I visited a maker of field sprayers that sells by catalogue, through farm dealers, to smallholders and contract sprayers. Their customers work terraces and wet plots where a tractor can't go. They want a folding four-rotor crop-spraying drone, 500 a year.

**Work**
- It carries 10 litres (10 kg) of spray, emptied within 6 minutes on one charge. The spray line must hold 4 bar.
- Take-off mass is 25 kg at most, the limit of its legal class. That leaves 11 kg for the craft without liquid and packs.
- Full thrust is at least 1.8 times the take-off weight, for gusts.

**Power, already chosen**
- Two packs in series, 44.4 V, 16 Ah. Each measures 190 x 76 x 65 mm and weighs 2 kg.
- Their lead ends in a QS8-S socket. Packs are changed in the field.

**Size and handling**
- In flight it is no more than 2.5 m from tip to tip, so that it can start from a farm track.
- Folded, it stands in a load space 900 x 900 mm and 700 mm high.
- One person folds and unfolds it without tools. Nothing may slam shut if it is let go.

**Rough use**
- It may land full on one side first, at twice its weight.
- Whatever sticks out takes a 100 N knock by hand.
- It works at 0 to 40 °C in rain and pesticide mist, and is rinsed with a hose.

**Money**
- Works cost is to stay under 2,600 euros without packs and transmitter. Tooling must be paid back within two years at this volume, which the buyer will ask about.

Dealers do the repairs, so a damaged arm or blade should be replaceable with ordinary hand tools.

## Design

**Weight, rotors and the price of carbon**

The liquid weighs 10 kg and the packs 4 kg, so 11 kg remain for the craft. Carbon plates, tubes and moulded arms would suit that budget. But laying up four arms for every craft does not fit a works cost of 2,600 euros, so I cast the arms and keep carbon for flat plates and stock tubes. With those in aluminium, at 1.8 kg, I estimate 12.5 kg empty and 26.5 kg at take-off. Carbon saves 1.8 x (1 - 1.55 / 2.7) = 0.8 kg of that, which leaves 11.7 and 25.7 kg. That is still over the limit, and I size everything for 26.5 kg.

Each rotor then hovers at 26.5 x 9.81 / 4 = 65 N. I choose 29-inch propellers, 736 mm across. A 24-inch one would need about a fifth more ideal power for the same lift. A 32-inch one, with its blade pivots 44 mm from the axis, would have blades 362 mm long. Folded along the arm, they would reach past the hinge, which is 355 mm from the rotor. Mine are 324 mm.

I expect 136 N from this propeller at 4,100 rpm and 5 N m, still to be measured. A direct-drive motor of 100 rpm per volt gives 0.0955 N m per ampere, so 5 N m takes 52 A, and its controller limits the current to 55 A. There is no gearbox. Two 6901 bearings carry the thrust, which is small against their static rating of about 1.4 kN. Each rotor leans 5° about its arm, to help the craft yaw.

**An arm that its own lift closes**

Detachable arms would mean opening power and spray connections in the field. Arms that swing sideways on upright pins could fold small enough, but any play in the pin would let the rotor move up and down. I fold the arms downward, on a nearly level bolt 16.5 mm below the arm's centre line. Lift then presses the upper faces together and takes up the play.

The hinge is 390 mm from the centre. A hanging motor pod stays outside the tank's corner, and its nozzle tube tucks in under the tank. The nozzle swings lowest, about 433 mm from a bolt that is 463 mm above the ground, so it passes about 30 mm above the ground. Its drop tube is kept short so that it clears the skid.

At full thrust the hinge sees 136 N x 0.355 m = 48 N m. Even if the faces touched only at their lowest edge, 13 mm from the bolt, the bolt would carry 3.7 kN. On two threaded M5 sections of 14.2 mm², that is 130 MPa in shear. The springs that brake the fold add up to 1.8 kN of tension, 127 MPa. Together that is equivalent to about 260 MPa, which a stainless bolt of class 70 bears, as it yields at 450 MPa. The 40 x 1 mm arm tube sees 136 N x 293 mm / 1,165 mm³ = 34 MPa where it leaves the hinge. The cast inner arm sees 136 N x 459 mm / 1,950 mm³ = 32 MPa at the start of its round neck.

A fluted sleeve locks the joint. It slides over the split, then screws home in under five turns of a 3 mm thread, 42 mm of travel in all. A greased O-ring is to keep it from working loose, which a vibration test must show.

A pod weighs about 1.3 kg. Dropped from level to its stop, the arm gives up about 5.3 J over 1.95 rad, so 2.7 N m of friction must absorb it. Six disc springs put 1.6 kN on two fibre washers: 2 x 1.6 kN x 0.3 x 3.95 mm = 3.8 N m. Saw cuts free one ear of the fork, so that the springs reach the washers; bending it takes the other 0.2 kN. A level arm still pulls with nearly 5 N m, so the user holds it while closing the sleeve.

**Current above, liquid below**

Hover takes about 4 x 2.4 N m x 296 rad/s / 0.88 / 44.4 V = 73 A. I allow 90 A. Four controllers at their limit take 220 A. The QS8-S plug is rated at 150 A steadily and 300 A at peak. The distribution board bears 130 A steadily, so full thrust is for bursts. There is no main fuse, because its opening would stop all four rotors; pulling the plug cuts the power. Done first, that would put an arm between turning blades, so a guarded switch on the transmitter stops the rotors before anyone reaches in. The flight controller is set at the works to cut all four throttles when it is thrown, and to land and stop them by itself if the radio link is lost. The pump and the avionics supply have fuses.

The board lies between two 2 mm plates, with the arms clamped round it. The two Y-pieces that feed the arms are screwed under the bottom plate. Each hose enters its arm from below, so no liquid joint lies in the electronics bay. The 11 mm loom and the 8 mm hose cross the hinge side by side, above the pivot.

The packs lie in a 184 mm wide bed in the tank's top. Side by side they take 152 mm, and their 65 mm height fits under the hoses, which leave about 79 mm.

**Which shapes earn a tool**

There are four inner arms, pods and leg sockets in each craft, so 2,000 of each a year. That should pay for die casting, with drafted walls and, in pods and sockets, machined seats. Eight blades a craft should pay for moulds in glass-filled nylon.

The single large pieces don't carry such tools. The tank is rotation moulded in 3 mm HDPE, which resists the chemicals; blow moulding would need a dearer tool for 500 pieces. Its threaded inserts go in afterwards with heat, and holes and slots in the pump plate and strap bars take up the moulding's scatter. The canopy is vacuum formed in ABS. The body's two plates are milled from carbon sheet, the small aluminium ones are laser-cut, and the legs, skids and brace are one 20 x 1 mm carbon tube, sawn and drilled. Wet carbon corrodes bare aluminium, so whatever touches it is anodised, or painted after machining.

Wound stators, magnets, bearings, avionics, pump, nozzles, fittings and hoses are bought.

**Building and mending**

The bottom plate gets its board, glands and leg sockets first, then the inner arms, then the top plate. Legs, tank and skids follow. Each pod is finished on the bench. Its loom and hose are drawn through the arm before the pivot bolt goes in, and the loom is plugged in through a hand hole in the top plate. Propellers, mast and canopy come last. To change blades, a dealer undoes their two bolts and the hub's four screws and lifts off the hub's top plate. An outer arm comes off by its pivot bolt, the loom's plugs and clip, and the hose.

**Against the brief**

- 10 litres: a little over, by estimate. To be confirmed by filling the first tank.
- 25 kg at take-off, 11 kg empty: missed, with about 25.7 and 11.7 kg. Where the limit applies, the user may fill only 9.2 litres. The castings and hinges must lose the other 0.7 kg of their roughly 3 kg. Their walls are already thin, so that is still to be shown, and the craft to be weighed.
- Thrust: 4 x 136 / 252 = 2.2 times the weight, against 1.8. To be tested.
- Emptied in 6 minutes: four 015 nozzles pass about 2.4 l/min at 3 bar, so 4.2 minutes. At 90 A, four fifths of the charge lasts 8.5 minutes. To be tested in flight.
- 4 bar: the hoses are rated at 10. The joints are to be tested.
- Packs and plug: met, 152 x 190 x 65 mm in a space of 184 x 300 x 79 mm, with a QS8-S plug. Whether the packs can give 220 A is still to be asked of the buyer.
- Tip to tip: met, 2.23 m.
- Folded: met, 705 x 792 x 597 mm, with one hub 18° off square to its arm. Nothing brakes the rotors, and blades that swung out on opposite sides would pass 900 mm. So in transport a hook-and-loop strap round both blades and the arm tube holds each rotor. Four are to go in the box, in orange, so that none is left on; they aren't in the model yet.
- One person, no tools: met, as raising an arm takes about 8.8 N m / 0.355 m = 25 N at its pod. But at the end of its fold the near left arm pushes a hanging hose fitting aside, which must be moved clear before release.
- Arm let go: 3.8 N m against 2.7, which needs a friction above 0.21. To be tested, wet as well; the bolt must be reset as the washers wear.
- Landing on one side: 134 MPa in the leg. A carbon tube bears that along its fibres, but holes and clamps weaken it. Legs, plates, sockets, tees, tank brackets and the tank's inserts are to be drop-tested.
- 100 N knock: at the flat in its clamp the mast sees 100 N x 69 mm / 16 mm³ = 430 MPa, and 7075-T6 yields at about 500. The flat's sharp corner eats into that, so it must be rounded and tried. Rubber sleeves let the nozzle tubes give. The rest is to be tested.
- Heat, rain, pesticide and rinsing: to be tested. The pods still need sealant under the motors, the body is only covered and the hinges are open. A hose will reach the electronics there, so the avionics, the antenna and the status light are bought sealed to IP67, which covers immersion but not jets. The distribution board is to be lacquered after soldering, and its plugs packed with silicone grease. Hoses, canopy and lenses must be soaked in the farms' own sprays.
- Repair with hand tools: met for blades and outer arms. An inner arm unscrews too, once the top plate is off.
- Cost and tooling payback: not costed. Cast arms instead of carbon ones, the formed canopy and the shared tube serve it. Carbon plates and tubes add to it, so quotes must settle both before any tool is ordered, with the tools spread over two years' 1,000 craft.

The model that follows does not yet have the last 0.7 kg of saving, nor the hose fitting clear of the near left arm, and that holds up its release.

design.py (build123d, millimetres) builds the pieces and their assembly, and ends with product, the parts list, where each made piece names the folder of its shop programs. Its other words: bodies: what moves as one, the first standing still; joins: how the copies of a body hold; joints: a tree, each at 0 in the pose drawn; stops: copies that meet at the end of a range; cables: drawn only; order: each copy with the way it comes from, and how far; show: about six seconds of the product at work; yearly: how many are made in a year; spec: the ratings, loads, sizes and flows of such a product; drives: what moves each axis; tools: tool points with their payload; balances: it walks, flies, swims or balances. Part 1 of 4:

FILE: design.py
import functools
import math

from build123d import *


# ---------------------------------------------------------------- sizes
PITCH = {3: 0.5, 4: 0.7, 5: 0.8}  # ISO metric coarse
CLEAR = {3: 3.4, 4: 4.5, 5: 5.5}
CAP_HEAD = {3: (5.5, 2.5), 4: (7, 3), 5: (8.5, 4)}  # ISO 4762: head diameter, key
BUTTON_HEAD = {3: (5.7, 1.65, 2), 4: (7.6, 2.2, 2.5), 5: (9.5, 2.75, 3)}  # ISO 7380: head diameter, height, key
LOCK_NUT = {3: (5.5, 2.4, 4), 4: (7, 3.2, 5)}  # ISO 10511: flats, hexagon, height
LEAD_IN = 0.5
EDGE_BREAK = 0.3  # on cut edges that a hand meets
BOND, RAW_BOND = 0.1, 0.2  # play on the diameter of a bonded seat: machined, or on a raw tube or a moulding
RUN = 0.2  # play of a bolt that something turns on
STRETCH = 1  # a rubber sleeve's bore is this much under its tube
DRAFT = 1.5

# Layout
AXIS_Z = 480  # the arms' centre lines
ARM_ANGLES = (225, 315, 45, 135)  # near left, near right, far right, far left
FOLDS = (106, 110, 112, 106)
FOLD_STOP = 112
HINGE_R, PIVOT_DROP = 390, 16.5
HINGE_CLOCK = -3  # about each arm, so that the folded arms hang in a pinwheel
ARM_REACH = 355  # pivot to rotor axis
SPIN, MOTOR_CANT = (1, -1, 1, -1), 5  # each rotor's sense from above, and its lean about the arm, which helps it yaw
ROTOR_TURNS = (6, 5, -18, 13)
BLADE_TURNS = (0, 0, 1, -1, 0, 2, 0, 1)

PLATE_T = 2
ROOT_W, ROOT_H, ROOT_CORNER, ROOT_CROWN = 70, 48, 5, 1
FLOOR_Z, DECK_Z = AXIS_Z - ROOT_H / 2, AXIS_Z + ROOT_H / 2  # the plates' inner faces
BELLY_Z, TOP_Z = FLOOR_Z - PLATE_T, DECK_Z + PLATE_T
BODY_X, BODY_Y, BODY_R = 160, 157, 174  # the octagon: side, end and arm faces
PLATE_RIM = 2.5
DECK_R, DECK_TAB, DECK_WAIST, DECK_FLAT = 166.5, 36, 136, 50  # top plate
WINDOW, WINDOW_R = 54, 68  # hand holes over the arm plugs
POST_D, POST_THREAD = 8, 11
INNER_POST = (108, 24)  # along and across the arm
GROMMET_HOLE, GROMMET_AT = 12, (127, -8)  # along and across each arm: its hose enters from below, so that no liquid passes the electrics
GLAND_PITCH, GLAND_NUT = 1.5, (18, 5)
GLAND_D, GLAND_THREAD, GLAND_FLATS, GLAND_H, GLAND_BORE = GLAND = 12, 9, 15, 21, 7  # M12 cable gland
LEAD_HOLES = [(-32, -120), (32, -120)]
PUMP_LEAD_HOLE = (124, -42)
LOOM_CLIP_R, LOOM_CLIP_W, LOOM_CLIP_T, LOOM_CLIP_TAIL = 80, 10, 1.3, 12  # a clip takes each loom's pull off its plug
BLOCK_L, BLOCK_W, BLOCK_H, BLOCK_STEP = 16, 8, 12, 7  # canopy blocks

# Canopy
CANOPY_H, CANOPY_WALL, CANOPY_DRAFT, CANOPY_CORNER, CANOPY_EDGE = 75, 1.65, 3, 12, 5
LIP, LIP_H, RIM_GAP = 1.5, 3, 0.3  # the trimmed rim stands clear of the plate
CHANNEL_X, CHANNEL_W, CHANNEL_DEPTH = 62, 8, 3  # the flutes in which its screws sit
CANOPY_SCREW_Z, SEAL_D, SEAL_T, SEAL_SQUEEZE = 7, 6, 1, 0.15  # a rubber washer under each head
CROWN_H, RIDGE_H, RELIEF_SLOPE = 4, 9, 0.8  # over the wings; run of the flanks for each mm of rise
CROWN = [(82, 146), (111, 118), (97, 80)]
RIDGE = [(53, 92), (81, 141), (107, 115), (93, 79)]
NOTCH_PLAY = 0.5
WIRE_HOLE_D = 4.5
WIRE_SLOTS = {0: ((30, 10), (40.5, 10)), 2: ((0, 44), (0, 56))}  # out of an arm's notch, across and up: for the status light's lead, and the antenna's

ROOT_R, BOX_R, WAIST_R, ROUND_R, SPIGOT_R = 95, 186, 228, 286, 356
WAIST_W, WAIST_H, WAIST_CORNER = 52, 44, 16
ARM_WALL, WAIST_WALL = 1.5, 1.8  # at its two mouths, from which the cores' draft thickens it, and from waist to neck
THROAT_R, ROOT_DRAFT, SPIGOT_DRAFT = 334, 0.7, 2.1  # where the two cores meet, and their drafts
ARM_WINDOW_R, ARM_WINDOW = 133, (34, 52, 8)  # in roof and floor, between the plates: they steady the long core and let the hose in
KEY_W, KEY_H = 2.2, 1.5  # under the neck, for the mast clamp's slit

# Hinge, along the arm from the split
TUBE_D, TUBE_WALL = 40, 1
NECK_D, NECK_X, HEAD_D, HEAD_X = 44, -88, 48, -20
WAY_D, WAY_CORNER = 39, 5.5  # the cable way
LIP_X, LIP_Z, TAB_X, TAB_W = 6, 8, -6, 10
CUTBACK, CUTBACK_Z, STOP_FILLET = 8, -3.5, 4.5
KNUCKLE_R, TONGUE_W, FORK_W, PIVOT_D, HINGE_PLAY = 5, 8, 20, 5, 0.2
THRUST_D, THRUST_T = 10, 0.5  # fibre washers bonded to the tongue, and lapped there to a sliding fit in the fork
PLAIN_EAR, FORK_MOUTH = 3, 1  # the ear that the pivot's springs press on is the thinner one; lead-in of both
EAR_SLIT, EAR_ROOT_X, EAR_SAW_D = 1, -17, 63  # a saw cut on each side frees the plain ear, so that it yields to the springs and follows the washers' wear
DISC_D, DISC_BORE, DISC_T, DISC_CONE = 10, 5.2, 0.5, 0.25  # DIN 2093 A 10
DISCS, DISC_SQUEEZE = 6, 0.19  # nested under the pivot's head: 1.6 kN on the washers brakes the fold with 3.8 N m
THREAD_D, THREAD_PITCH, THREAD_DEPTH, THREAD_TIP, THREAD_ANGLE, THREAD_PLAY = 53, 3, 1.5, 1.2, 30, 0.3
THREAD_X, THREAD_END = CUTBACK, 26
SOCKET_D, SOCKET_FLOOR, SOCKET_X, CROSS_BOLT_X = 46, 22, 62, 56
COLLAR_D, COLLAR_L, COLLAR_PIN = 50, 14, 4 + RUN
SLEEVE_X, SLEEVE_L, SLEEVE_D, SLEEVE_NOSE, SLEEVE_FLANGE = -68, 48, 57.5, 9, 6
DRAG_BORE, DRAG_CORD, DRAG_X, DRAG_GROOVE_D, DRAG_GROOVE_W = 43.5, 1.5, 2.5, 46.7, 2  # a greased O-ring, squeezed a tenth on the neck: its drag locks the sleeve
RIM_D, RIM_L, NUT_L, RUN_OUT = 60, 5, 16, 6
NUT_CHAMFER = 1  # at both ends of the sleeve's thread, to below its root, so that the ridge ends blunt
FLUTES, FLUTE_L, FLUTE_FROM, FLUTE_DEPTH, FLUTE_CUTTER = 10, 26, 11, 0.9, 16
SLEEVE_TRAVEL = HEAD_X - SLEEVE_X - SLEEVE_FLANGE
GUARD_X, GUARD_L, GUARD_D, GUARD_WALL, GUARD_GAP = 42, 9, 64, 3.5, 26
GUARD_EAR, GUARD_EAR_W, GUARD_LOBE, GUARD_CORE = 20, 13, 8.5, 4
HOSE_EXIT_X, HOSE_EXIT_D = 233, 16

# Pod, from the rotor axis at the tube's height
POD_D, POD_WALL, POD_RIM, POD_TOP, POD_DECK, POD_BOTTOM = 86, 2.6, -16, 12, 3, -23
SADDLE_X, SADDLE_END, TAIL_X, BULKHEAD_X, SADDLE_D, CLAMP_GAP = -88, -50, -46.2, -43.5, 45, 1
POD_GASKET_T, POD_GASKET_GAP = 2, 1.35  # foam, squeezed a third when the cover's bosses meet the board
CLAMP_L, CLAMP_W, CLAMP_T, LUG_H = 37, 58, 4.5, 7
CLAMP_SCREWS = [(x, y) for x in (-77, -65) for y in (-25.5, 25.5)]
DOWEL_X, DOWEL_D, DOWEL_L, DOWEL_WALL = -71, 3, 4, 0.6  # a spring pin clocks the pod on its tube
LOOM_D, LOOM_SHEATH, LOOM_HOLE_Z = 11, 9.5, -2  # over its braid, and over the sheath under that, on which the pod's gland seals
POD_GLAND_D, POD_GLAND_THREAD, POD_GLAND_FLATS, POD_GLAND_H, POD_GLAND_BORE = POD_GLAND = 16, 8, 19, 23, 10  # M16 cable gland
BOARD_T, ESC_D, ESC_SCREW_R, POD_BOSS_D = 1.6, 79, 35.5, 7
MR60, MR60_PITCH, MR60_PLUG_L, PHASE_X = (21.6, 14, 8.4), 6.8, 13, 33  # the motor's three-pole plug, sealed into the deck, meets its socket as the board goes in
SINK_X, SINK_L, SINK_W, SINK_PAD = 13, 23, 36, 1.5  # pedestal under all six MOSFETs, 6 short of the phase pins
COVER_FLOOR, COVER_EDGE, COVER_SEAT, COVER_WASHER_T, POD_GATE = 2, 3, 3.5, 0.5, (10, 2.4)
LENS_X, LENS_END, LENS_W, LENS_WALL, LENS_LOW, LENS_HIGH, LENS_KNEE = -84, -24, 30, 1.6, 5, 13, -36
LENS_RIBS, LENS_RIB = 4, (2, 0.8)
LENS_CORNER = 1.5 * LENS_WALL  # outside; half a wall inside
LAMP_X, LAMP = -35, (14, 20, 3)

# Motor: 8120 outrunner, 100 rpm/V
MOTOR_D, RING_WALL, RING_Z, RING_TOP = 88.6, 1.4, 14, 46.5
STATOR_D, STATOR_BORE, STATOR_H, STATOR_Z, SLOTS, POLES = 81, 52, 20, 20, 36, 42
YOKE_D, TOOTH_W, SHOE, SHOE_W, COIL_W, COIL_END = 58, 2.6, 1.2, 5.4, 5, 3
AIR_GAP, MAGNET_W = 0.4, 5.2
CARRIER_Z, CARRIER_D, CARRIER_H, CARRIER_WEB, CARRIER_HUB, CARRIER_RIM, CARRIER_LIP = 11.5, 56, 30, 7, 30, 48.5, 1.5
MOTOR_PCD, CLIP_ROOM = 38.5, 21
SHAFT_D, BEARING_D, BEARING_W, RACE_D = 12, 24, 6, 15.8  # bearing 6901, sealed
SEAT_BORE, JOURNAL_D, RELIEF_D, RELIEF_W = 23.99, 12.005, 11.6, 1  # M7, with retaining compound for when the carrier is hot, and k5; the grinding wheel's run-out
CAP_SEAT_D, SHAFT_HOLLOW, SHAFT_HOLLOW_L = 12.5, 8, 27  # the cap's seat is larger than the journal, which passes it untouched
SHIM_D, SHIM_T = 16, 0.3  # picked to take up the rotor's end play
SPACER_L = CARRIER_H - CARRIER_LIP - 2 * BEARING_W  # both spacers, faced as a pair: the inner one carries the force that presses the shaft in
INNER_SPACER_BORE, INNER_SPACER_FLANGE = 12.2, 2
CLIP_D, CLIP_T, CLIP_SLOT, CLIP_EDGE = 11.5, 1, 1.1, 1.5  # DIN 471 for a 12 shaft
BELL_Z, BELL_TOP, BELL_FLAT, BELL_NOSE = 44, 50, 80, 15.5
VENTS, VENT_IN, VENT_OUT, SPOKE_W, VENT_CORNER = 6, 21, 38, 8, 3.5
PILOT_D, PILOT_H, HUB_PCD = 16, 3, 31
PRESS = 0.04

BOLT_R, HUB_T, HUB_END, HUB_W, HUB_FLAT, HUB_WINDOW, HUB_WINDOW_X, HUB_PLATE_T = 44, 7, 12, 32, 14, 13, 22, 3
HUB_WELL, HUB_WELL_Z = 24, 4  # hollowed over the pilot
BLADE_ROOT_W, BLADE_ROOT_T, BLADE_WASHER_D, BLADE_WASHER_T, BLADE_PLAY = 26, 6, 20, 1, 0.5
WAVE_D, WAVE_T, WAVE_ROOM = 16, 0.5, 0.8  # a wave washer under each blade sets its friction, whatever the root's thickness
BLADE_GAP = WAVE_ROOM + BLADE_ROOT_T + 2 * BLADE_WASHER_T
BUSH_D, BUSH_BORE, BUSH_SEAT = 8, 5.1, 1.2  # it stands in a counterbore and bears the blade's pull; the bolt is tightened on it
BUSH_L = BUSH_SEAT + BLADE_GAP
BLADE_LAND, BLADE_GATE_X, BLADE_GATE = 0.8, -12, (6, 3)  # a flat on the root for the gate, which is deep enough to pack it
BLADE = [  # from the pivot: leading edge, trailing edge, pitch angle, thickness, height of the leading edge
    (10, 13, -13, 0, 6, -3), (18, 13, -13.5, 1, 6, -2.9), (28, 13.5, -16, 6, 6, -1.7), (42, 16, -25, 14, 6, 0.7), (60, 20, -34, 18, 5.6, 3.3),
    (85, 23, -38, 19, 4.9, 5.5), (120, 23, -37, 17, 4.5, 5.5), (160, 21, -34, 15, 4.1, 5), (200, 19, -29, 13, 3.6, 4.5),
    (240, 16, -24, 12, 3.1, 3.5), (275, 12, -20, 11, 2.6, 2), (300, 8, -17, 10, 2.2, 0), (315, 3, -15, 10, 2, -2.5), (324, -4, -12, 10, 1.6, -5)]
BLADE_EDGES = {10: BLADE_ROOT_T, 18: 5.6, 28: 4.6, 42: 2.4}  # thickness of the edges, where the square root blends into the aerofoil

# Nozzle drop, down from its seat under the pod
NOZZLE_CANT, NOZZLE_SEAT_Z, NOZZLE_SEAT_D, NOZZLE_SEAT_T, NOZZLE_SCREW_Y = 9, -27, 36, 6, 12
MOUNT_D, MOUNT_H, MOUNT_SPIGOT, MOUNT_SEAT, MOUNT_BORE = 34, 14, 18, 7, 10
MOUNT_RINGS, MOUNT_RING_W, MOUNT_RING_D = (4, 10), 3, 14.6  # grooves up the spigot, into which the sleeve sinks
DROP_D, DROP_WALL, DROP_FROM, DROP_L = 16, 1, 38, 122  # short enough to clear the skid as the arm folds
FLEX_D, FLEX_L = 22, 48
NOZZLE_D, NOZZLE_GRIP, NOZZLE_L, NOZZLE_PORT_X, NOZZLE_PORT_Z = 21, 14, 16, 18, -8

# Landing gear
LEG_D, LEG_WALL, LEG_LEAN, LEG_X, LEG_Y = 20, 1, 19, 140, 85  # at the bottom plate
SKID_L, SKID_SLEEVE_D, SKID_SLEEVE_L = 640, 27, 125
LEG_RUN = (BELLY_Z - SKID_SLEEVE_D / 2) / math.cos(math.radians(LEG_LEAN))  # plate to skid, along the leg
LEG_FROM, LEG_L, LEG_BOLT = 6, 449, 28  # it stands on a shoulder in its socket
FOOT_D, FOOT_L, FOOT_T, FOOT_EAR, FOOT_SCREW = 26, 38, 4.5, 7, (-18, 19)  # leg socket
TEE_D, TEE_RUN, TEE_BRANCH, TEE_GAP, TEE_BOLT, TEE_CROTCH = 26, 52, 42, 0.6, 34, 15
TEE_BOSS_D, TEE_EAR_H, TEE_BOSS_H = 9, 7.5, 14.5
TEE_POCKET, TEE_POCKET_H = 5.6, 2  # a hexagon in each boss holds the nut, or sinks the head
BRACE_AT, BRACE_SHORT = 379, 15  # down the far legs; its ends short of their axes
BRACKET_AT, BRACKET_L, BRACKET_W, BRACKET_T, BRACKET_SLIT, BRACKET_SCREW, PINCH_AT, PINCH_W = 125, 24, 48, 4, 2, 18.5, 17, 11
BRACKET_HOLE, BRACKET_PIN = 5, 3 + BOND  # play for the tank's scatter; a screw's end in the leg sets the bracket's height and angle

# Tank
TANK_WALL, TANK_EDGE, TANK_GAP = 3, 7, 30  # its upper sides lie parallel to the legs, this far from their axes
TANK_TOP, BED_Z, BED_X, TANK_WAIST, TANK_CHINE, TANK_BILGE, SUMP_Z = 354, 343, 92, 312, 295, (112, 234), 219
TANK_Y, TANK_CORNER_Y, SHOULDER_Y, STEM_Z, FOREFOOT, SUMP = 170, 125, 135, 259, (150, 228), (35, 45)
PEDESTAL_X, PEDESTAL_Y, PEDESTAL_Z = 62, -96, 220
SCOOP_TOP, SCOOP_LOW, SCOOP_Z, SCOOP_Y = 27, 16, 324, -140  # for the battery leads
NOSE_X, NOSE_Y, NOSE_Z, FILLER_Y, FILLER_D, FILLER_PITCH, FILLER_TOP = 60, 255, 290, 205, 76, 4, 370
FILLER_HOLE, FILLER_BORE, FILLER_FLANGE, FILLER_FLANGE_T, FILLER_RELIEF = 68, 61, 84, 3, 7
CAP_H, CAP_WALL, CAP_LOBES, CAP_LOBE_D, CAP_RIBS, GASKET_T, GASKET_BORE, GASKET_SQUEEZE, VENT_D = 22, 3.4, 12, 7, 6, 2, 60, 0.3, 6
INSERT_D, INSERT_L, INSERT_HEAD, INSERT_POCKET = 5.6, 8, (8, 1.2), 9.5
INSERT_CLEAR, WASHER_M4 = 5.5, (9, 4.3, 0.8)  # pump plate's holes and strap bars' slots take 1.5 of the tank's shrinkage; ISO 7089 washers span the holes
BED_NUTS = [(-76, 50), (0, 50), (76, 50)]  # for an optional tray; flush with the bed
STRAP_BAR_X, STRAP_BAR_PITCH, STRAP_BAR_W, STRAP_BAR_T = 116, 52, 10, 2
STRAP_W, STRAP_T, STRAP_ENDS, STRAP_SAG = 27, 1.2, (-124, 134), 28
OUTLET_BORE, OUTLET_DROP = 8, 15

# Pump and plumbing
PUMP_Y, PUMP_Z, PUMP_D, PUMP_L, PUMP_HEAD = -183, 193, 42, 72, (40, 14, 42)  # the head's face; the motor lies behind it
PUMP_PORT, PUMP_BARB, PUMP_SWITCH = (-11, -9), 38, (30, 40, 23)
PUMP_PLATE, PUMP_PLATE_Y, PUMP_WINDOW = (82, 72, 4), -137, (34, 54)
PUMP_FEET = [(x, y) for x in (-24, 24) for y in (-160, -130)]
PUMP_FOOT_D, PUMP_FOOT_H = 11, 31.5
PUMP_NUTS = [(x, y) for x in (-35, 35) for y in (-147, -113)]
MAIN_HOSE, BRANCH_HOSE = (12, 8), (8, 5)
PUSH_WALL, PUSH_DEPTH, PUSH_COLLAR = 3, 12, 4  # push-in fittings
UNION_L, REDUCER_L, Y_L, Y_PITCH, STRAINER_D, STRAINER_L, BARB_L = 28, 40, 30, 14, 24, 26, 16
Y_BODY, Y_SCREW, SPLITTER_AT = 14.4, 24, (-90, 30)  # two more Y-pieces are screwed under the bottom plate, in the open
TIE_W, TIE_T, CLIP_W = 3.6, 1.2, 9

PDB_SIDE, PDB_CORNER, PDB_SCREW, PDB_LIFT = 88, 14, 44, 10
XT60, XT60_PLUG_L = (16, 17, 8.4), 14
XT60_R, XT60_PITCH, THROTTLE_AT = PDB_SIDE / 2 - 12, 7.2, (37.5, 14.5)  # the throttle's socket stands beside each arm's
LEAD_PADS, PUMP_PADS, MODULE_PADS, THROTTLE_PADS = [(-6, -31), (6, -31)], (33, -6), (33, 6), (0, 33)  # on the distribution board
LOOM_PADS, SIGNAL_PADS, LAMP_SOCKET = [(-29.5, 4), (-29.5, -4)], (-34.5, 11.5), (2, -26)  # on a controller board; the lamp's socket is under it
PHASE_PADS, PHASE_PIN = [(PHASE_X, side * MR60_PITCH) for side in (-1, 0, 1)], 3.2
CONTROLLER, POWER_MODULE, RECEIVER, BUS_HUB, FOAM_T = (48, 72, 18), (34, 53, 14), (46, 30, 12), (40, 60, 13), 2
POWER_MODULE_AT, RECEIVER_AT, BUS_HUB_AT = (100, 0), (0, 102), (-98, 0)
STATUS, STATUS_AT, STATUS_TAPE, STATUS_FACE, STATUS_RECESS = (22, 22, 9), (-8, 31), 1, 18.5, 0.6
QS8, QS8_AT, QS8_TURN = (26, 13, 32), (14, -192, 287), -60
QS8_PITCH, QS8_PIN, QS8_MOUTH, QS8_WALL = 13, 8, 14, 1  # its pins and shroud mate with the pack's QS8-S socket
COUPLING_D, COUPLING_RING, COUPLING_L, COUPLING_BOOT, PUMP_LEAD_D = 12, 15, 65, 11, 5  # the sealed plug and socket in the pump's lead
MAST_R, MAST_D, MAST_L, MAST_FOOT, MAST_BOSS, MAST_THUMB_Z = 294, 6, 76, 25, 41, 36
MAST_CLAMP_T, MAST_CLAMP_D, MAST_EAR, MAST_SLIT, THUMB_L, THUMB_HEAD = 10, 45, 10, 2.5, 6, (6, 6)
MAST_FLAT, MAST_FLAT_L, MAST_PIN_Z = 2, 14.5, 29  # the compass's heading: a pin in the clamp passes only the mast's flat, on which the thumb screw bears
SEAT_D, SEAT_T, SEAT_BOSS, SEAT_DEPTH, PUCK_D, PUCK_H = 34, 2, 10, 7, 63, 14
SEAT_SCREWS, PUCK_THREAD = [(9, 0), (-13, 0)], 5.5  # unequal, so that the antenna goes on one way round; a pin clocks the seat on the mast

# ---------------------------------------------------------------- sketches and tools
UP = (Align.CENTER, Align.CENTER, Align.MIN)
DOWN = (Align.CENTER, Align.CENTER, Align.MAX)
ALONG_X = Rot(0, 90, 0)  # lays a piece's z along x
FAR = 500  # past any piece


def sin(degrees):
    return math.sin(math.radians(degrees))


def cos(degrees):
    return math.cos(math.radians(degrees))


def tan(degrees):
    return math.tan(math.radians(degrees))


def polar(radius, angle):
    return radius * cos(angle), radius * sin(angle)


def pattern(radius, count=4, start=45):
    return [polar(radius, start + 360 * k / count) for k in range(count)]


def both_sides(half):
    """An outline from its right half."""
    return [*half, *((-x, y) for x, y in reversed(half) if x)]


def four_ways(quarter):
    """An outline from its first quadrant, listed from the y axis to the x axis."""
    return both_sides([*quarter, *((x, -y) for x, y in reversed(quarter) if y)])


def polygon(points, plane=Plane.XY, inset=0, corner=0):
    """A sketch of the points, its sides moved in by inset and its corners rounded."""
    points = [Vector(p) for p in points]
    if sum(a.cross(b).Z for a, b in zip(points, points[1:] + points[:1])) < 0:
        points.reverse()
    inward = [Vector(0, 0, 1).cross(b - a).normalized() for a, b in zip(points, points[1:] + points[:1])]
    moved = [p + (m + n) * (inset / (1 + m.dot(n))) for p, m, n in zip(points, inward[-1:] + inward[:-1], inward)]
    with BuildSketch(plane) as sketch:
        Polygon(*moved, align=None)
        if corner:
            fillet(sketch.vertices(), corner)
    return sketch.sketch


def half_section(profile, axis=Axis.Z):
    """The sketch to revolve, from (diameter, station) points."""
    return polygon([(d / 2, z) for d, z in profile], Plane.XZ) if axis == Axis.Z else polygon([(x, d / 2) for d, x in profile])


def box_outline(x0, x1, half, z):
    return polygon([(x0, -half), (x1, -half), (x1, half), (x0, half)], Plane.XY.offset(z))


def rod(d, start, end):
    start, end = Vector(start), Vector(end)
    return Solid.make_cylinder(d / 2, (end - start).length, Plane(start, z_dir=end - start))


def tapped(size, at, way, depth):
    """A blind tapped hole: the thread, three pitches of drilled hole, and the drill's point."""
    core, drilled = size - PITCH[size], depth + 3 * PITCH[size]
    profile = [(0, -1), (size, -1), (size, depth), (core, depth), (core, drilled), (0, drilled + core / 2 / tan(59))]
    return Plane(at, z_dir=way) * Solid.revolve(half_section(profile).face(), 360, Axis.Z)


def thread_groove(mouth, floor, start, turns):
    """One solid for each turn of a right-hand trapezoidal groove about x, between two diameters."""
    over = math.copysign(0.3, mouth - floor)
    wide = THREAD_TIP / 2 + abs((mouth - floor) / 2 + over) * tan(THREAD_ANGLE / 2)
    section = polygon([(-wide, mouth / 2 + over), (wide, mouth / 2 + over), (THREAD_TIP / 2, floor / 2), (-THREAD_TIP / 2, floor / 2)])
    path = Edge.make_helix(THREAD_PITCH, THREAD_PITCH, floor / 2).moved(Plane((0, 0, 0), (0, 1, 0), (1, 0, 0)).location)
    turn = Solid.sweep(section.face(), Wire([path]), is_frenet=True)
    return [Pos(start + k * THREAD_PITCH, 0, 0) * turn for k in range(turns)]


def aim(start, toward):
    """A place at start, with z toward another point."""
    return Plane(start, z_dir=Vector(toward) - Vector(start)).location


def spot(place, x=0, y=0, z=0):
    return (place * Pos(x, y, z)).position


def heading(place, x=0, y=0, z=0):
    return spot(place, x, y, z) - place.position


# ---------------------------------------------------------------- places
ARMS = [Pos(0, 0, AXIS_Z) * Rot(0, 0, angle) for angle in ARM_ANGLES]
HINGES = [arm * Pos(HINGE_R, 0, 0) * Rot(HINGE_CLOCK, 0, 0) for arm in ARMS]
OUTERS = [hinge * Pos(0, 0, -PIVOT_DROP) * Rot(0, fold, 0) * Pos(0, 0, PIVOT_DROP) for hinge, fold in zip(HINGES, FOLDS)]
POD_ON_ARM = {spin: Pos(ARM_REACH, 0, 0) * Rot(spin * MOTOR_CANT - HINGE_CLOCK, 0, 0) for spin in (1, -1)}
PODS = [outer * POD_ON_ARM[spin] for outer, spin in zip(OUTERS, SPIN)]
NOZZLE_SEAT = Pos(0, 0, NOZZLE_SEAT_Z) * Rot(0, 180 - NOZZLE_CANT, 0)
DROPS = [pod * NOZZLE_SEAT for pod in PODS]  # z down the drop tube, x toward the hinge
ROTORS = [pod * Rot(0, 0, turn) for pod, turn in zip(PODS, ROTOR_TURNS)]
HUBS = [rotor * Pos(0, 0, BELL_TOP) * Rot(0, 0, 90) for rotor in ROTORS]
BLADE_PIVOTS = [HUBS[i // 2] * Pos(BOLT_R * (-1) ** i, 0, HUB_T + (BLADE_GAP + WAVE_ROOM) / 2) * Rot(0, 0, 90 + turn) for i, turn in enumerate(BLADE_TURNS)]
FEET = [Pos(sx * LEG_X, sy * LEG_Y, BELLY_Z) * Rot(0, 0, 90 - 90 * sx) for sx, sy in ((-1, -1), (1, -1), (1, 1), (-1, 1))]
LEAN = Rot(0, -LEG_LEAN, 0)
LEGS = [foot * LEAN for foot in FEET]  # z up the leg, x outward
SKID_X = spot(LEGS[1], z=-LEG_RUN).X
SKIDS = [Pos(side * SKID_X, 0, SKID_SLEEVE_D / 2) * Rot(0, -side * LEG_LEAN, 0) * Rot(-90, 0, 0) for side in (-1, 1)]
SKID_TEES = [leg * Plane((0, 0, -LEG_RUN), (0, side, 0), (side, 0, 0)).location for leg in LEGS for side in (1, -1)]
BRACE_TEES = {side: [leg * Plane((0, 0, -BRACE_AT), (0, 0, side), (0, -side, 0)).location for leg in LEGS[2:]] for side in (1, -1)}
BRACE_END = spot(LEGS[2], z=-BRACE_AT)
BRACKETS = [leg * Pos(0, 0, -BRACKET_AT) for leg in LEGS]
OUTER_POST = (Rot(0, 0, -45) * Pos(LEG_X + FOOT_SCREW[0], LEG_Y + FOOT_SCREW[1], 0)).position  # it takes a leg socket's screw
POSTS_IN_ARM = [(r, side * t) for r, t in (INNER_POST, (OUTER_POST.X, OUTER_POST.Y)) for side in (1, -1)]
POSTS = [tuple(spot(arm, r, t))[:2] for arm in ARMS for r, t in POSTS_IN_ARM]
FOOT_BOLTS = [(sx * (LEG_X + FOOT_SCREW[0]), sy * (LEG_Y - FOOT_SCREW[1])) for sx, sy in ((-1, -1), (1, -1), (1, 1), (-1, 1))]  # each into a post beside the arm
FOOT_POSTS = [(x, math.copysign(LEG_Y + FOOT_SCREW[1], y)) for x, y in FOOT_BOLTS]
FREE_POSTS = [p for p in POSTS if all(math.dist(p, q) > 1 for q in FOOT_POSTS)]
CHANNELS = [(sx * CHANNEL_X, sy) for sy in (-1, 1) for sx in (-1, 1)]
BLOCKS = [Pos(x, sy * (BODY_Y - CHANNEL_DEPTH - CANOPY_WALL), FLOOR_Z) * Rot(0, 0, 90 - 90 * sy) for x, sy in CHANNELS]  # y outward
BLOCK_FACE = Rot(CANOPY_DRAFT - 90, 0, 0) * Pos(0, -CANOPY_SCREW_Z, 0)  # z out of the face that the canopy leans on
BLOCK_SCREWS = [tuple(spot(block, BLOCK_STEP, -BLOCK_W / 2))[:2] for block in BLOCKS]
CANOPY_SCREWS = [block * BLOCK_FACE * Pos(0, 0, CANOPY_WALL * cos(CANOPY_DRAFT)) for block in BLOCKS]
PDB_SCREWS = pattern(PDB_SCREW, start=0)
PDB_TOP = FLOOR_Z + PDB_LIFT + BOARD_T
GLANDS = [*LEAD_HOLES, PUMP_LEAD_HOLE]
HOSE_HOLES = [tuple(spot(arm, *GROMMET_AT))[:2] for arm in ARMS]
THROTTLE_SOCKETS = [tuple(spot(arm, *THROTTLE_AT))[:2] for arm in ARMS]
LOOM_CLIPS = [arm * Pos(LOOM_CLIP_R, 0, FLOOR_Z + PDB_LIFT - AXIS_Z) for arm in ARMS]
CLIP_POSTS = [tuple(spot(clip, y=-LOOM_CLIP_TAIL))[:2] for clip in LOOM_CLIPS]
SIDE_NUTS = [bracket * Pos(-TANK_GAP, side * BRACKET_SCREW, 0) * ALONG_X for bracket in BRACKETS for side in (1, -1)]
STRAP_NUTS = [Pos(sx * STRAP_BAR_X, sy * STRAP_BAR_PITCH / 2, TANK_TOP + STRAP_T) for sx in (-1, 1) for sy in (-1, 1)]  # their heads stand proud, to leave the strap its way
TANK_NUTS = [*SIDE_NUTS, *STRAP_NUTS, *(Pos(x, y, PEDESTAL_Z) * Rot(180, 0, 0) for x, y in PUMP_NUTS), *(Pos(x, y, BED_Z) for x, y in BED_NUTS)]
PUMP_PLATE_Z = PEDESTAL_Z - PUMP_PLATE[2]
PUMP = Pos(0, PUMP_Y, PUMP_Z)
MAST = ARMS[2] * Pos(MAST_R, 0, 0)
BULKHEAD = Pos(SADDLE_END, 0, -TUBE_D / 2) * Rot(0, DRAFT - 90, 0) * Pos(TUBE_D / 2 + LOOM_HOLE_Z, 0, 0)  # in the pod: the gland's seat, z toward the hinge
COUPLING = aim((176, -66, 300), (174, -88, 239))
BATTERY_PLUG = Pos(QS8_AT) * Rot(0, 0, QS8_TURN)
STATUS_LIGHT = Pos(0, -BODY_Y, FLOOR_Z) * Rot(90 - CANOPY_DRAFT, 0, 0) * Pos(*STATUS_AT, STATUS_TAPE)

# Fittings: z with the flow
OUTLET = Pos(0, 0, SUMP_Z)
STRAINER = aim((151, -18, 194), (147, -58, 193))
REDUCER = aim((-141, -159, 184), (-172, -143, 193))
UNION_OFF, UNION_AT = LEG_D / 2 + BRANCH_HOSE[0] / 2 + PUSH_WALL, 229  # tied to the near left leg
UNIONS = [LEGS[0] * Pos(-UNION_OFF, 0, -UNION_AT), aim((-177, -50, 296), (-168, -50, 322))]
SPLITTER = Plane((-157, -42, 352), (0, 1, 0), (1, 0, 3)).location
BODY_SPLITTERS = [Plane((SPLITTER_AT[0], side * SPLITTER_AT[1], BELLY_Z - Y_BODY / 2), (0, 1, 0), (1, 0, 0)).location for side in (-1, 1)]
SPLITTER_SCREWS = [tuple(spot(splitter, z=Y_SCREW))[:2] for splitter in BODY_SPLITTERS]
POD_UNION = aim((-50, 0, -61), (-18, 0, -80))
NOZZLE_PORT = Pos(NOZZLE_PORT_X, 0, NOZZLE_PORT_Z)
ARM_UNIONS = [pod * POD_UNION for pod in PODS]


# ---------------------------------------------------------------- body
def octagon(grow=0):
    x, y, diagonal = BODY_X + grow, BODY_Y + grow, (BODY_R + grow) * math.sqrt(2)
    return four_ways([(diagonal - y, y), (x, diagonal - x)])


BOTTOM_HOLES = {CLEAR[3]: PDB_SCREWS + CLIP_POSTS + BLOCK_SCREWS + SPLITTER_SCREWS, CLEAR[4]: POSTS + FOOT_BOLTS, GROMMET_HOLE: HOSE_HOLES, GLAND_D + RUN: GLANDS}


def bottom_outline():
    return polygon(octagon(PLATE_RIM), corner=CANOPY_CORNER + PLATE_RIM)


def make_bottom_plate():
    with BuildPart() as plate:
        extrude(bottom_outline(), PLATE_T)
        chamfer(plate.edges().filter_by(Plane.XY), EDGE_BREAK)
        for d, places in BOTTOM_HOLES.items():
            with Locations(*places):
                Hole(d / 2)
    return plate.part


def make_top_plate():
    tab = [tuple(spot(Rot(0, 0, 45), DECK_R, side * DECK_TAB))[:2] for side in (1, -1)]
    with BuildPart() as plate:
        extrude(polygon(four_ways([(DECK_FLAT, DECK_WAIST), *tab, (DECK_WAIST, DECK_FLAT)]), corner=8), PLATE_T)
        with BuildSketch():
            with PolarLocations(WINDOW_R, 4, start_angle=45):
                RectangleRounded(WINDOW, WINDOW, 8)
        extrude(amount=PLATE_T, mode=Mode.SUBTRACT)
        with Locations(*POSTS, *FOOT_BOLTS):
            Hole(CLEAR[4] / 2)
    return plate.part


def make_root_post():
    with BuildPart() as post:
        Cylinder(POST_D / 2, ROOT_H, align=UP)
        chamfer(post.edges().filter_by(GeomType.CIRCLE), LEAD_IN)
        add([tapped(4, (0, 0, 0), (0, 0, 1), POST_THREAD), tapped(4, (0, 0, ROOT_H), (0, 0, -1), POST_THREAD)], mode=Mode.SUBTRACT)
    return post.part


def make_canopy_block():
    with BuildPart() as block:
        with Locations((BLOCK_STEP / 2, -BLOCK_W / 2, 0)):
            Box(BLOCK_L, BLOCK_W, BLOCK_H, align=UP)
        split(bisect_by=Plane(BLOCK_FACE), keep=Keep.BOTTOM)
        with Locations((BLOCK_STEP, -BLOCK_W / 2)):
            Hole(3 / 2)
        with Locations(BLOCK_FACE):
            Hole(3 / 2)
    return block.part


def canopy_form(skin, skirt=0):
    """The canopy as a solid, skin below its outside; a skirt carries it on under its rim."""
    lean = tan(CANOPY_DRAFT)

    def level(z, out=0):
        inset = skin + z * lean - out
        return polygon(octagon(), Plane.XY.offset(z), inset, CANOPY_CORNER - inset)

    with BuildPart() as form:
        loft([level(-skirt), level(CANOPY_H - skin)], ruled=True)
        fillet(form.faces().sort_by(Axis.Z)[-1].edges(), CANOPY_EDGE - skin)
        loft([level(-skirt, LIP), level(LIP_H - skin / 4, LIP), level(LIP_H - skin / 4 + 3 * LIP, -LIP / 2)], ruled=True)
        for x, side in CHANNELS:
            floor, half = BODY_Y - CHANNEL_DEPTH - skin, CHANNEL_W / 2 + skin * tan(45 / 2)
            flute = [(x - half, floor), (x + half, floor), (x + half + 10, floor + 10), (x - half - 10, floor + 10)]
            levels = ((-skirt - 1, 0), (CANOPY_H - skin / 2 - CHANNEL_DEPTH, 0), (CANOPY_H - skin / 2 + 0.5, CHANNEL_DEPTH))  # it runs out over the edge
            loft([polygon([(u, side * (v - z * lean - back)) for u, v in flute], Plane.XY.offset(z)) for z, back in levels], ruled=True, mode=Mode.SUBTRACT)
        ridges = [[(sx * x, y) for x, y in RIDGE[:1] + [(u, -v) for u, v in RIDGE] + RIDGE[:0:-1]] for sx in (-1, 1)]
        for plan, rise in ((four_ways(CROWN), CROWN_H), *((ridge, RIDGE_H) for ridge in ridges)):
            foot, top = (polygon(plan, Plane.XY.offset(CANOPY_H - skin + z), skin / 2 + z * RELIEF_SLOPE, 6 - skin / 2) for z in (-0.2, rise))
            with BuildPart() as relief:
                loft([foot, top], ruled=True)
                fillet(relief.faces().sort_by(Axis.Z)[-1].edges(), CANOPY_WALL + 0.8 - skin)
    return form.part


CANOPY_HOLES = [(tuple(spot(Pos(0, 0, -FLOOR_Z) * screw, z=3)), tuple(heading(screw, z=-1))) for screw in CANOPY_SCREWS]  # a point outside, the way in
ARM_FACES = [Plane((*polar(BODY_R, angle), 0), (*polar(1, angle + 90), 0), (*polar(1, angle), 0)) for angle in ARM_ANGLES]  # x across the arm, y up


def make_canopy():
    with BuildPart() as canopy:
        add(canopy_form(0))
        add(canopy_form(CANOPY_WALL, skirt=1), mode=Mode.SUBTRACT)
        split(bisect_by=Plane.XY.offset(RIM_GAP))
        with PolarLocations(BODY_R, 4, start_angle=45):
            Box(30, ROOT_W + 2 * NOTCH_PLAY, ROOT_H + NOTCH_PLAY, align=UP, mode=Mode.SUBTRACT)
        for k, (start, end) in WIRE_SLOTS.items():
            with BuildSketch(ARM_FACES[k]):
                SlotCenterPoint(start, end, WIRE_HOLE_D)
            extrude(amount=10, both=True, mode=Mode.SUBTRACT)
        add([rod(CLEAR[3], at, Vector(at) + Vector(way) * 10) for at, way in CANOPY_HOLES], mode=Mode.SUBTRACT)
    return canopy.part


# ---------------------------------------------------------------- arm
def arm_section(radius, width, height, corner=None):
    """Across the inner arm, this far from the machine's centre: a box with crowned sides, or a circle cut at the same eight places."""
    y, z = width / 2, height / 2
    if corner:
        side = y - ROOT_CROWN
        marks = [(y, 0), (side, z - corner), (side - corner * (1 - cos(45)), z - corner * (1 - sin(45))), (side - corner, z), (0, z)]
    else:
        marks = [polar(y, angle) for angle in (0, 20, 43, 66, 90)]
    ring = marks[:-1] + [(-u, v) for u, v in marks[:0:-1]]
    ring += [(-u, -v) for u, v in ring]
    with BuildSketch(Plane.YZ.offset(radius - ROOT_R)) as sketch:
        with BuildLine():
            for k in range(1, 16, 2):
                a, b, c = ring[k], ring[(k + 1) % 16], ring[(k + 2) % 16]
                Line(a, c) if a[1] == b[1] == c[1] else ThreePointArc(a, b, c)
        make_face()
    return sketch.sketch


def inner_arm_cores():
    """The hollow, as the two cores that meet in the spigot; each runs 1 past its end."""
    round_d, box_wall = TUBE_D - RAW_BOND, ARM_WALL + (BOX_R - ROOT_R + 1) * tan(ROOT_DRAFT)
    neck = round_d - 2 * WAIST_WALL
    throat = neck - 2 * (THROAT_R - ROUND_R) * tan(ROOT_DRAFT)
    mouth = throat + 2 * (SPIGOT_R + 1 - THROAT_R) * tan(SPIGOT_DRAFT)
    with BuildPart() as root:
        start, box = (arm_section(r, ROOT_W - 2 * wall, ROOT_H - 2 * wall, ROOT_CORNER - ARM_WALL) for r, wall in ((ROOT_R - 1, ARM_WALL), (BOX_R, box_wall)))
        waist, bore = arm_section(WAIST_R, WAIST_W - 2 * WAIST_WALL, WAIST_H - 2 * WAIST_WALL, WAIST_CORNER - WAIST_WALL), arm_section(ROUND_R, neck, neck)
        loft([start, box])
        loft([box, waist, bore])
        loft([bore, arm_section(THROAT_R, throat, throat)])
    with BuildPart() as spigot:
        revolve(half_section([(0, THROAT_R - ROOT_R), (throat, THROAT_R - ROOT_R), (mouth, SPIGOT_R + 1 - ROOT_R), (0, SPIGOT_R + 1 - ROOT_R)], Axis.X), Axis.X)
    return root.part, spigot.part


def inner_arm_form():
    round_d = TUBE_D - RAW_BOND
    with BuildPart() as form:
        box = arm_section(BOX_R, ROOT_W, ROOT_H, ROOT_CORNER)
        extrude(box, BOX_R - ROOT_R, dir=(-1, 0, 0))
        spigot = arm_section(ROUND_R, round_d, round_d)
        loft([box, arm_section(WAIST_R, WAIST_W, WAIST_H, WAIST_CORNER), spigot])
        extrude(spigot, SPIGOT_R - ROUND_R, dir=(1, 0, 0))
        chamfer(form.faces().sort_by(Axis.X)[-1].edges(), LEAD_IN)
        with BuildSketch(Plane.XY.offset(-round_d / 2 + 0.5)):
            with Locations((MAST_R - ROOT_R, 0)):
                SlotOverall(MAST_CLAMP_T, KEY_W)
        extrude(amount=-KEY_H - 0.5, taper=3)
        for side in (1, -1):
            with BuildSketch(Plane.XY.offset(side * ROOT_H / 2)):
                with Locations((ARM_WINDOW_R - ROOT_R, 0)):
                    RectangleRounded(*ARM_WINDOW)
            extrude(amount=-side * 2 * ARM_WALL, taper=6, mode=Mode.SUBTRACT)
    return form.part


COLLAR_X = SLEEVE_X - COLLAR_L / 2  # the collar's screw passes right through hinge and arm, and is tapped into the collar's far side


def make_inner_arm():
    pin = HINGE_R + COLLAR_X - ROOT_R
    with BuildPart() as arm:
        add(inner_arm_form())
        for core in inner_arm_cores():
            add(core, mode=Mode.SUBTRACT)
        with Locations(*((r - ROOT_R, t) for r, t in POSTS_IN_ARM)):
            Hole((POST_D + BOND) / 2)
        add(rod(COLLAR_PIN, (pin, *polar(TUBE_D, HINGE_CLOCK + 90)), (pin, *polar(TUBE_D, HINGE_CLOCK - 90))), mode=Mode.SUBTRACT)
    return arm.part


def cable_way():
    """The hinge's bore: round, with a flat over the knuckle."""
    with BuildSketch(Plane.YZ) as way:
        Circle(WAY_D / 2)
        with Locations((0, KNUCKLE_R - PIVOT_DROP)):
            Rectangle(WAY_D, WAY_D, align=(Align.CENTER, Align.MAX), mode=Mode.SUBTRACT)
        fillet(way.vertices().group_by(Axis.Y)[0], WAY_CORNER)
    return way.sketch


def knuckle_waste(side):
    """Seen along the pivot, what is cut from under and round a knuckle; side is the way its hinge half runs.
    The slope meets the other half's at the end of the fold."""
    slope = 1 / tan(FOLD_STOP / 2)
    with BuildSketch(Plane.XZ) as waste:
        with BuildLine():
            Polyline((0, KNUCKLE_R), (-side * CUTBACK, KNUCKLE_R), (-side * CUTBACK, -20 * slope), (side * 20, -20 * slope), (side * KNUCKLE_R / slope, -KNUCKLE_R), (0, -KNUCKLE_R))
            ThreePointArc((0, -KNUCKLE_R), (-side * KNUCKLE_R, 0), (0, KNUCKLE_R))
        make_face()
        fillet(waste.vertices().sort_by_distance((side * KNUCKLE_R / slope, -KNUCKLE_R, 0))[0], STOP_FILLET)
    return Pos(0, 0, -PIVOT_DROP) * waste.sketch


def end_cut(x, side, y0, y1, z0, z1):
    """A block from x out past the end of the hinge half that runs toward side."""
    return Solid.make_box(30, y1 - y0, z1 - z0, Plane((x - 30 * (side > 0), y0, z0)))


ARM_STOP_X = SPIGOT_R - HINGE_R
FORK_GAP = TONGUE_W + 2 * THRUST_T
SPRING_SEAT = -FORK_GAP / 2 - PLAIN_EAR
EAR_SAW_X, EAR_SLITS = EAR_ROOT_X + EAR_SAW_D / 2, (SPRING_SEAT, EAR_SLIT - FORK_GAP / 2)
FIXED_OUTSIDE = [(NECK_D - 2 * LEAD_IN, NECK_X), (NECK_D, NECK_X + LEAD_IN), (NECK_D, HEAD_X), (HEAD_D, HEAD_X), (HEAD_D, LIP_X)]
FIXED_INSIDE = [(TUBE_D + 2 * LEAD_IN, NECK_X), (TUBE_D, NECK_X + LEAD_IN), (TUBE_D, ARM_STOP_X), (0, ARM_STOP_X)]

def make_fixed_hinge():
    r = THREAD_D
    with BuildPart() as hinge:
        revolve(half_section([*FIXED_OUTSIDE, (0, LIP_X), *reversed(FIXED_INSIDE)], Axis.X), Axis.X)
        extrude(cable_way(), -NECK_X, both=True, mode=Mode.SUBTRACT)
        add(end_cut(0, -1, -r, r, CUTBACK_Z, LIP_Z + HINGE_PLAY), mode=Mode.SUBTRACT)  # the step under the lip
        add(end_cut(TAB_X - HINGE_PLAY, -1, -(TAB_W + HINGE_PLAY) / 2, (TAB_W + HINGE_PLAY) / 2, 0, r), mode=Mode.SUBTRACT)  # notch for the tab
        for y0, y1 in ((-r, SPRING_SEAT), (-FORK_GAP / 2, FORK_GAP / 2), (FORK_W / 2, r)):
            add(end_cut(-CUTBACK, -1, y0, y1, -r, CUTBACK_Z), mode=Mode.SUBTRACT)  # leaves the fork
        for y in EAR_SLITS:
            add(rod(EAR_SAW_D, (EAR_SAW_X, y - EAR_SLIT, -PIVOT_DROP), (EAR_SAW_X, y, -PIVOT_DROP)), mode=Mode.SUBTRACT)
        extrude(knuckle_waste(-1), r, both=True, mode=Mode.SUBTRACT)
        mouth = [(x, side * (FORK_GAP / 2 + x - KNUCKLE_R + FORK_MOUTH)) for x in (KNUCKLE_R - FORK_MOUTH, LIP_X) for side in (1, -1)]
        extrude(polygon([mouth[k] for k in (0, 1, 3, 2)], Plane.XY.offset(-PIVOT_DROP)), KNUCKLE_R, both=True, mode=Mode.SUBTRACT)
        add(rod(PIVOT_D + RUN, (0, -r, -PIVOT_DROP), (0, 0, -PIVOT_DROP)), mode=Mode.SUBTRACT)
        add(rod(PIVOT_D, (0, 0, -PIVOT_DROP), (0, r, -PIVOT_DROP)), mode=Mode.SUBTRACT)  # tapped M5
        add(rod(COLLAR_PIN, (COLLAR_X, 0, r), (COLLAR_X, 0, -r)), mode=Mode.SUBTRACT)
    return hinge.part


FOLDING_OUTSIDE = [(SOCKET_D - 2 * LEAD_IN, SOCKET_X), (SOCKET_D, SOCKET_X - LEAD_IN), (SOCKET_D, THREAD_END), (THREAD_D, THREAD_END), (THREAD_D, THREAD_X), (HEAD_D, THREAD_X), (HEAD_D, TAB_X)]
FOLDING_INSIDE = [(TUBE_D + RAW_BOND + 2 * LEAD_IN, SOCKET_X), (TUBE_D + RAW_BOND, SOCKET_X - LEAD_IN), (TUBE_D + RAW_BOND, SOCKET_FLOOR), (0, SOCKET_FLOOR)]
THREAD_START = THREAD_X - THREAD_PITCH / 2


def make_folding_hinge():
    r = THREAD_D
    with BuildPart() as hinge:
        revolve(half_section([*FOLDING_OUTSIDE, (0, TAB_X), *reversed(FOLDING_INSIDE)], Axis.X), Axis.X)
        for turn in thread_groove(THREAD_D, THREAD_D - 2 * THREAD_DEPTH, THREAD_START, (THREAD_END - THREAD_X) // THREAD_PITCH + 1):
            add(turn, mode=Mode.SUBTRACT)
        extrude(cable_way(), SOCKET_X, both=True, mode=Mode.SUBTRACT)
        add(end_cut(0, 1, -r, r, CUTBACK_Z, LIP_Z), mode=Mode.SUBTRACT)
        for side in (-1, 1):
            add(end_cut(LIP_X, 1, *sorted((side * TAB_W / 2, side * r)), LIP_Z, r), mode=Mode.SUBTRACT)  # leaves the tab
            add(end_cut(CUTBACK, 1, *sorted((side * TONGUE_W / 2, side * r)), -r, CUTBACK_Z), mode=Mode.SUBTRACT)  # leaves the tongue
        extrude(knuckle_waste(1), r, both=True, mode=Mode.SUBTRACT)
        add(rod(PIVOT_D + RUN, (0, -r, -PIVOT_DROP), (0, r, -PIVOT_DROP)), mode=Mode.SUBTRACT)
        add(rod(CLEAR[4], (CROSS_BOLT_X, -r, 0), (CROSS_BOLT_X, r, 0)), mode=Mode.SUBTRACT)
    return hinge.part


NUT_BORE = THREAD_D - 2 * THREAD_DEPTH + THREAD_PLAY
SLEEVE_OUTSIDE = [(SLEEVE_D - 5, 0), (SLEEVE_D, SLEEVE_NOSE), (SLEEVE_D, SLEEVE_L - RIM_L - 1), (RIM_D, SLEEVE_L - RIM_L), (RIM_D, SLEEVE_L)]
SLEEVE_INSIDE = [(THREAD_D + 1, SLEEVE_L), (NUT_BORE, SLEEVE_L - NUT_CHAMFER), (NUT_BORE, SLEEVE_L - NUT_L - RUN_OUT), (HEAD_D + HINGE_PLAY, SLEEVE_L - NUT_L - RUN_OUT),
                 (HEAD_D + HINGE_PLAY, SLEEVE_FLANGE), (NECK_D + HINGE_PLAY, SLEEVE_FLANGE), (NECK_D + HINGE_PLAY, 0)]
RUN_OUT_D = THREAD_D + 2 * THREAD_PLAY
RUN_OUT_FLANK = [(RUN_OUT_D, SLEEVE_L - NUT_L), (NUT_BORE, SLEEVE_L - NUT_L + NUT_CHAMFER)]
NUT_START = THREAD_START - THREAD_PITCH * 1.5 - SLEEVE_X - SLEEVE_TRAVEL  # its groove takes the other's ridge


def make_lock_sleeve():
    run_out = SLEEVE_L - NUT_L - RUN_OUT
    with BuildPart() as sleeve:
        revolve(half_section([*SLEEVE_OUTSIDE, *SLEEVE_INSIDE], Axis.X), Axis.X)
        revolve(half_section([(0, run_out), (RUN_OUT_D, run_out), *RUN_OUT_FLANK, (0, RUN_OUT_FLANK[-1][1])], Axis.X), Axis.X, mode=Mode.SUBTRACT)
        add(rod(DRAG_GROOVE_D, (DRAG_X - DRAG_GROOVE_W / 2, 0, 0), (DRAG_X + DRAG_GROOVE_W / 2, 0, 0)), mode=Mode.SUBTRACT)
        for turn in thread_groove(NUT_BORE, THREAD_D + THREAD_PLAY, NUT_START, NUT_L // THREAD_PITCH + 3):
            add(turn, mode=Mode.SUBTRACT)
        with BuildSketch(Plane.YZ.offset(FLUTE_FROM)):
            with PolarLocations(SLEEVE_D / 2 - FLUTE_DEPTH + FLUTE_CUTTER / 2, FLUTES):
                Circle(FLUTE_CUTTER / 2)
        extrude(amount=FLUTE_L, mode=Mode.SUBTRACT)
    return sleeve.part


def make_drag_ring():
    with BuildPart() as o_ring:
        Torus((DRAG_BORE + DRAG_CORD) / 2, DRAG_CORD / 2)
    return o_ring.part


def make_disc_spring():
    """Unloaded; its outer edge stands on z = 0."""
    with BuildPart() as spring:
        revolve(half_section([(DISC_D, 0), (DISC_D, DISC_T), (DISC_BORE, DISC_T + DISC_CONE), (DISC_BORE, DISC_CONE)]))
    return spring.part


COLLAR_OUTSIDE = [(COLLAR_D - 3, 0), (COLLAR_D, 1.5), (COLLAR_D, COLLAR_L)]
COLLAR_INSIDE = [(NECK_D + BOND + 2 * LEAD_IN, 0), (NECK_D + BOND, LEAD_IN), (NECK_D + BOND, COLLAR_L)]


def make_stop_collar():
    with BuildPart() as collar:
        revolve(half_section([*COLLAR_OUTSIDE, *reversed(COLLAR_INSIDE)], Axis.X), Axis.X)
        add(rod(COLLAR_PIN, (COLLAR_L / 2, 0, 0), (COLLAR_L / 2, 0, -COLLAR_D)), mode=Mode.SUBTRACT)
        add(rod(4, (COLLAR_L / 2, 0, 0), (COLLAR_L / 2, 0, COLLAR_D)), mode=Mode.SUBTRACT)  # tapped M4
    return collar.part


GUARD_SEAT = SOCKET_D / 2 + GUARD_WALL  # where the cross bolt bears on its ears


def make_hinge_guard(drilled=True):
    """z along the arm, x toward its underside: a hoop that stands off the socket, two ears and two lobes that rest on it."""
    lobes = [polar((SOCKET_D + GUARD_LOBE) / 2, side * GUARD_GAP) for side in (1, -1)]
    lean = (CROSS_BOLT_X - GUARD_X) * tan(1)
    with BuildPart() as guard:
        with BuildSketch() as hoop:
            Circle(GUARD_D / 2)
            Circle(GUARD_D / 2 - GUARD_WALL, mode=Mode.SUBTRACT)
            Polygon((0, 0), polar(GUARD_D, -GUARD_GAP), polar(GUARD_D, GUARD_GAP), align=None, mode=Mode.SUBTRACT)
        extrude(amount=GUARD_L, taper=1)
        with Locations(*lobes):
            Cone(GUARD_LOBE / 2, GUARD_LOBE / 2 - GUARD_L * tan(1), GUARD_L, align=UP)
            Cone(GUARD_CORE / 2, GUARD_CORE / 2 + GUARD_L * tan(1), GUARD_L, align=UP, mode=Mode.SUBTRACT)
        for side in (1, -1):
            with BuildSketch():
                with Locations((0, side * (GUARD_SEAT + lean + SOCKET_D / 2) / 2)):
                    Rectangle(GUARD_EAR_W, GUARD_WALL + lean)
            extrude(amount=GUARD_EAR, taper=1)
            with BuildSketch():
                with Locations((0, side * (GUARD_SEAT + 1))):
                    with GridLocations(GUARD_EAR_W - 4, 1, 2, 1):
                        Rectangle(2, GUARD_WALL)  # webs from hoop to ear
            extrude(amount=GUARD_L, taper=1)
        if drilled:
            add(rod(CLEAR[4], (0, -GUARD_D, CROSS_BOLT_X - GUARD_X), (0, GUARD_D, CROSS_BOLT_X - GUARD_X)), mode=Mode.SUBTRACT)
    return guard.part


TUBE_L = ARM_REACH + SADDLE_END - SOCKET_FLOOR
TUBE_HOLES = {spin: [  # diameter, from the hinge end, the way in, through both walls
    (CLEAR[4], CROSS_BOLT_X - SOCKET_FLOOR, (0, 1, 0), True),
    (HOSE_EXIT_D, HOSE_EXIT_X - SOCKET_FLOOR, (0, 0, 1), False),
    (DOWEL_D + BOND, ARM_REACH + DOWEL_X - SOCKET_FLOOR, tuple(heading(pod, z=-1)), False)] for spin, pod in POD_ON_ARM.items()}


def drilled_tube(d, wall, length, holes=()):
    with BuildPart() as tube:
        with BuildSketch(Plane.YZ):
            Circle(d / 2)
            Circle(d / 2 - wall, mode=Mode.SUBTRACT)
        extrude(amount=length)
        for size, x, way, through in holes:
            add(rod(size, Vector(x, 0, 0) - Vector(way) * d, Vector(x, 0, 0) + Vector(way) * d * through), mode=Mode.SUBTRACT)
    return tube.part


def make_arm_tube_ccw():
    return drilled_tube(TUBE_D, TUBE_WALL, TUBE_L, TUBE_HOLES[1])


def make_arm_tube_cw():
    return drilled_tube(TUBE_D, TUBE_WALL, TUBE_L, TUBE_HOLES[-1])


# ---------------------------------------------------------------- pod
POD_PARTING = -CLAMP_GAP / 2
ESC_SCREWS = pattern(ESC_SCREW_R)
MOTOR_SCREWS = pattern(MOTOR_PCD / 2)
HUB_SCREWS = pattern(HUB_PCD / 2)
ESC_TOP = POD_RIM + BOARD_T
RIM_R = POD_D / 2 - (POD_PARTING - POD_RIM) * tan(1)


def saddle_room():
    """What the upper die takes out for the tube: the trough, and all above it up to the sloping bulkhead."""
    with BuildPart() as room:
        with BuildSketch(Plane.YZ.offset(SADDLE_X - 60)):
            Circle(TUBE_D / 2)
            with Locations((0, POD_PARTING)):
                Rectangle(POD_D, POD_D, align=(Align.CENTER, Align.MIN))
        extrude(amount=-SADDLE_X + 60)
        split(bisect_by=Plane((SADDLE_END, 0, -TUBE_D / 2), z_dir=(cos(DRAFT), 0, -sin(DRAFT))), keep=Keep.BOTTOM)
    return room.part


def phase_outline(z, inset=0):
    """The section of the motor's plug, in the pod."""
    return keyed_outline(MR60[0], MR60[2], Plane((PHASE_X, 0, z), (0, 1, 0), (0, 0, 1)), inset, 2 - inset)
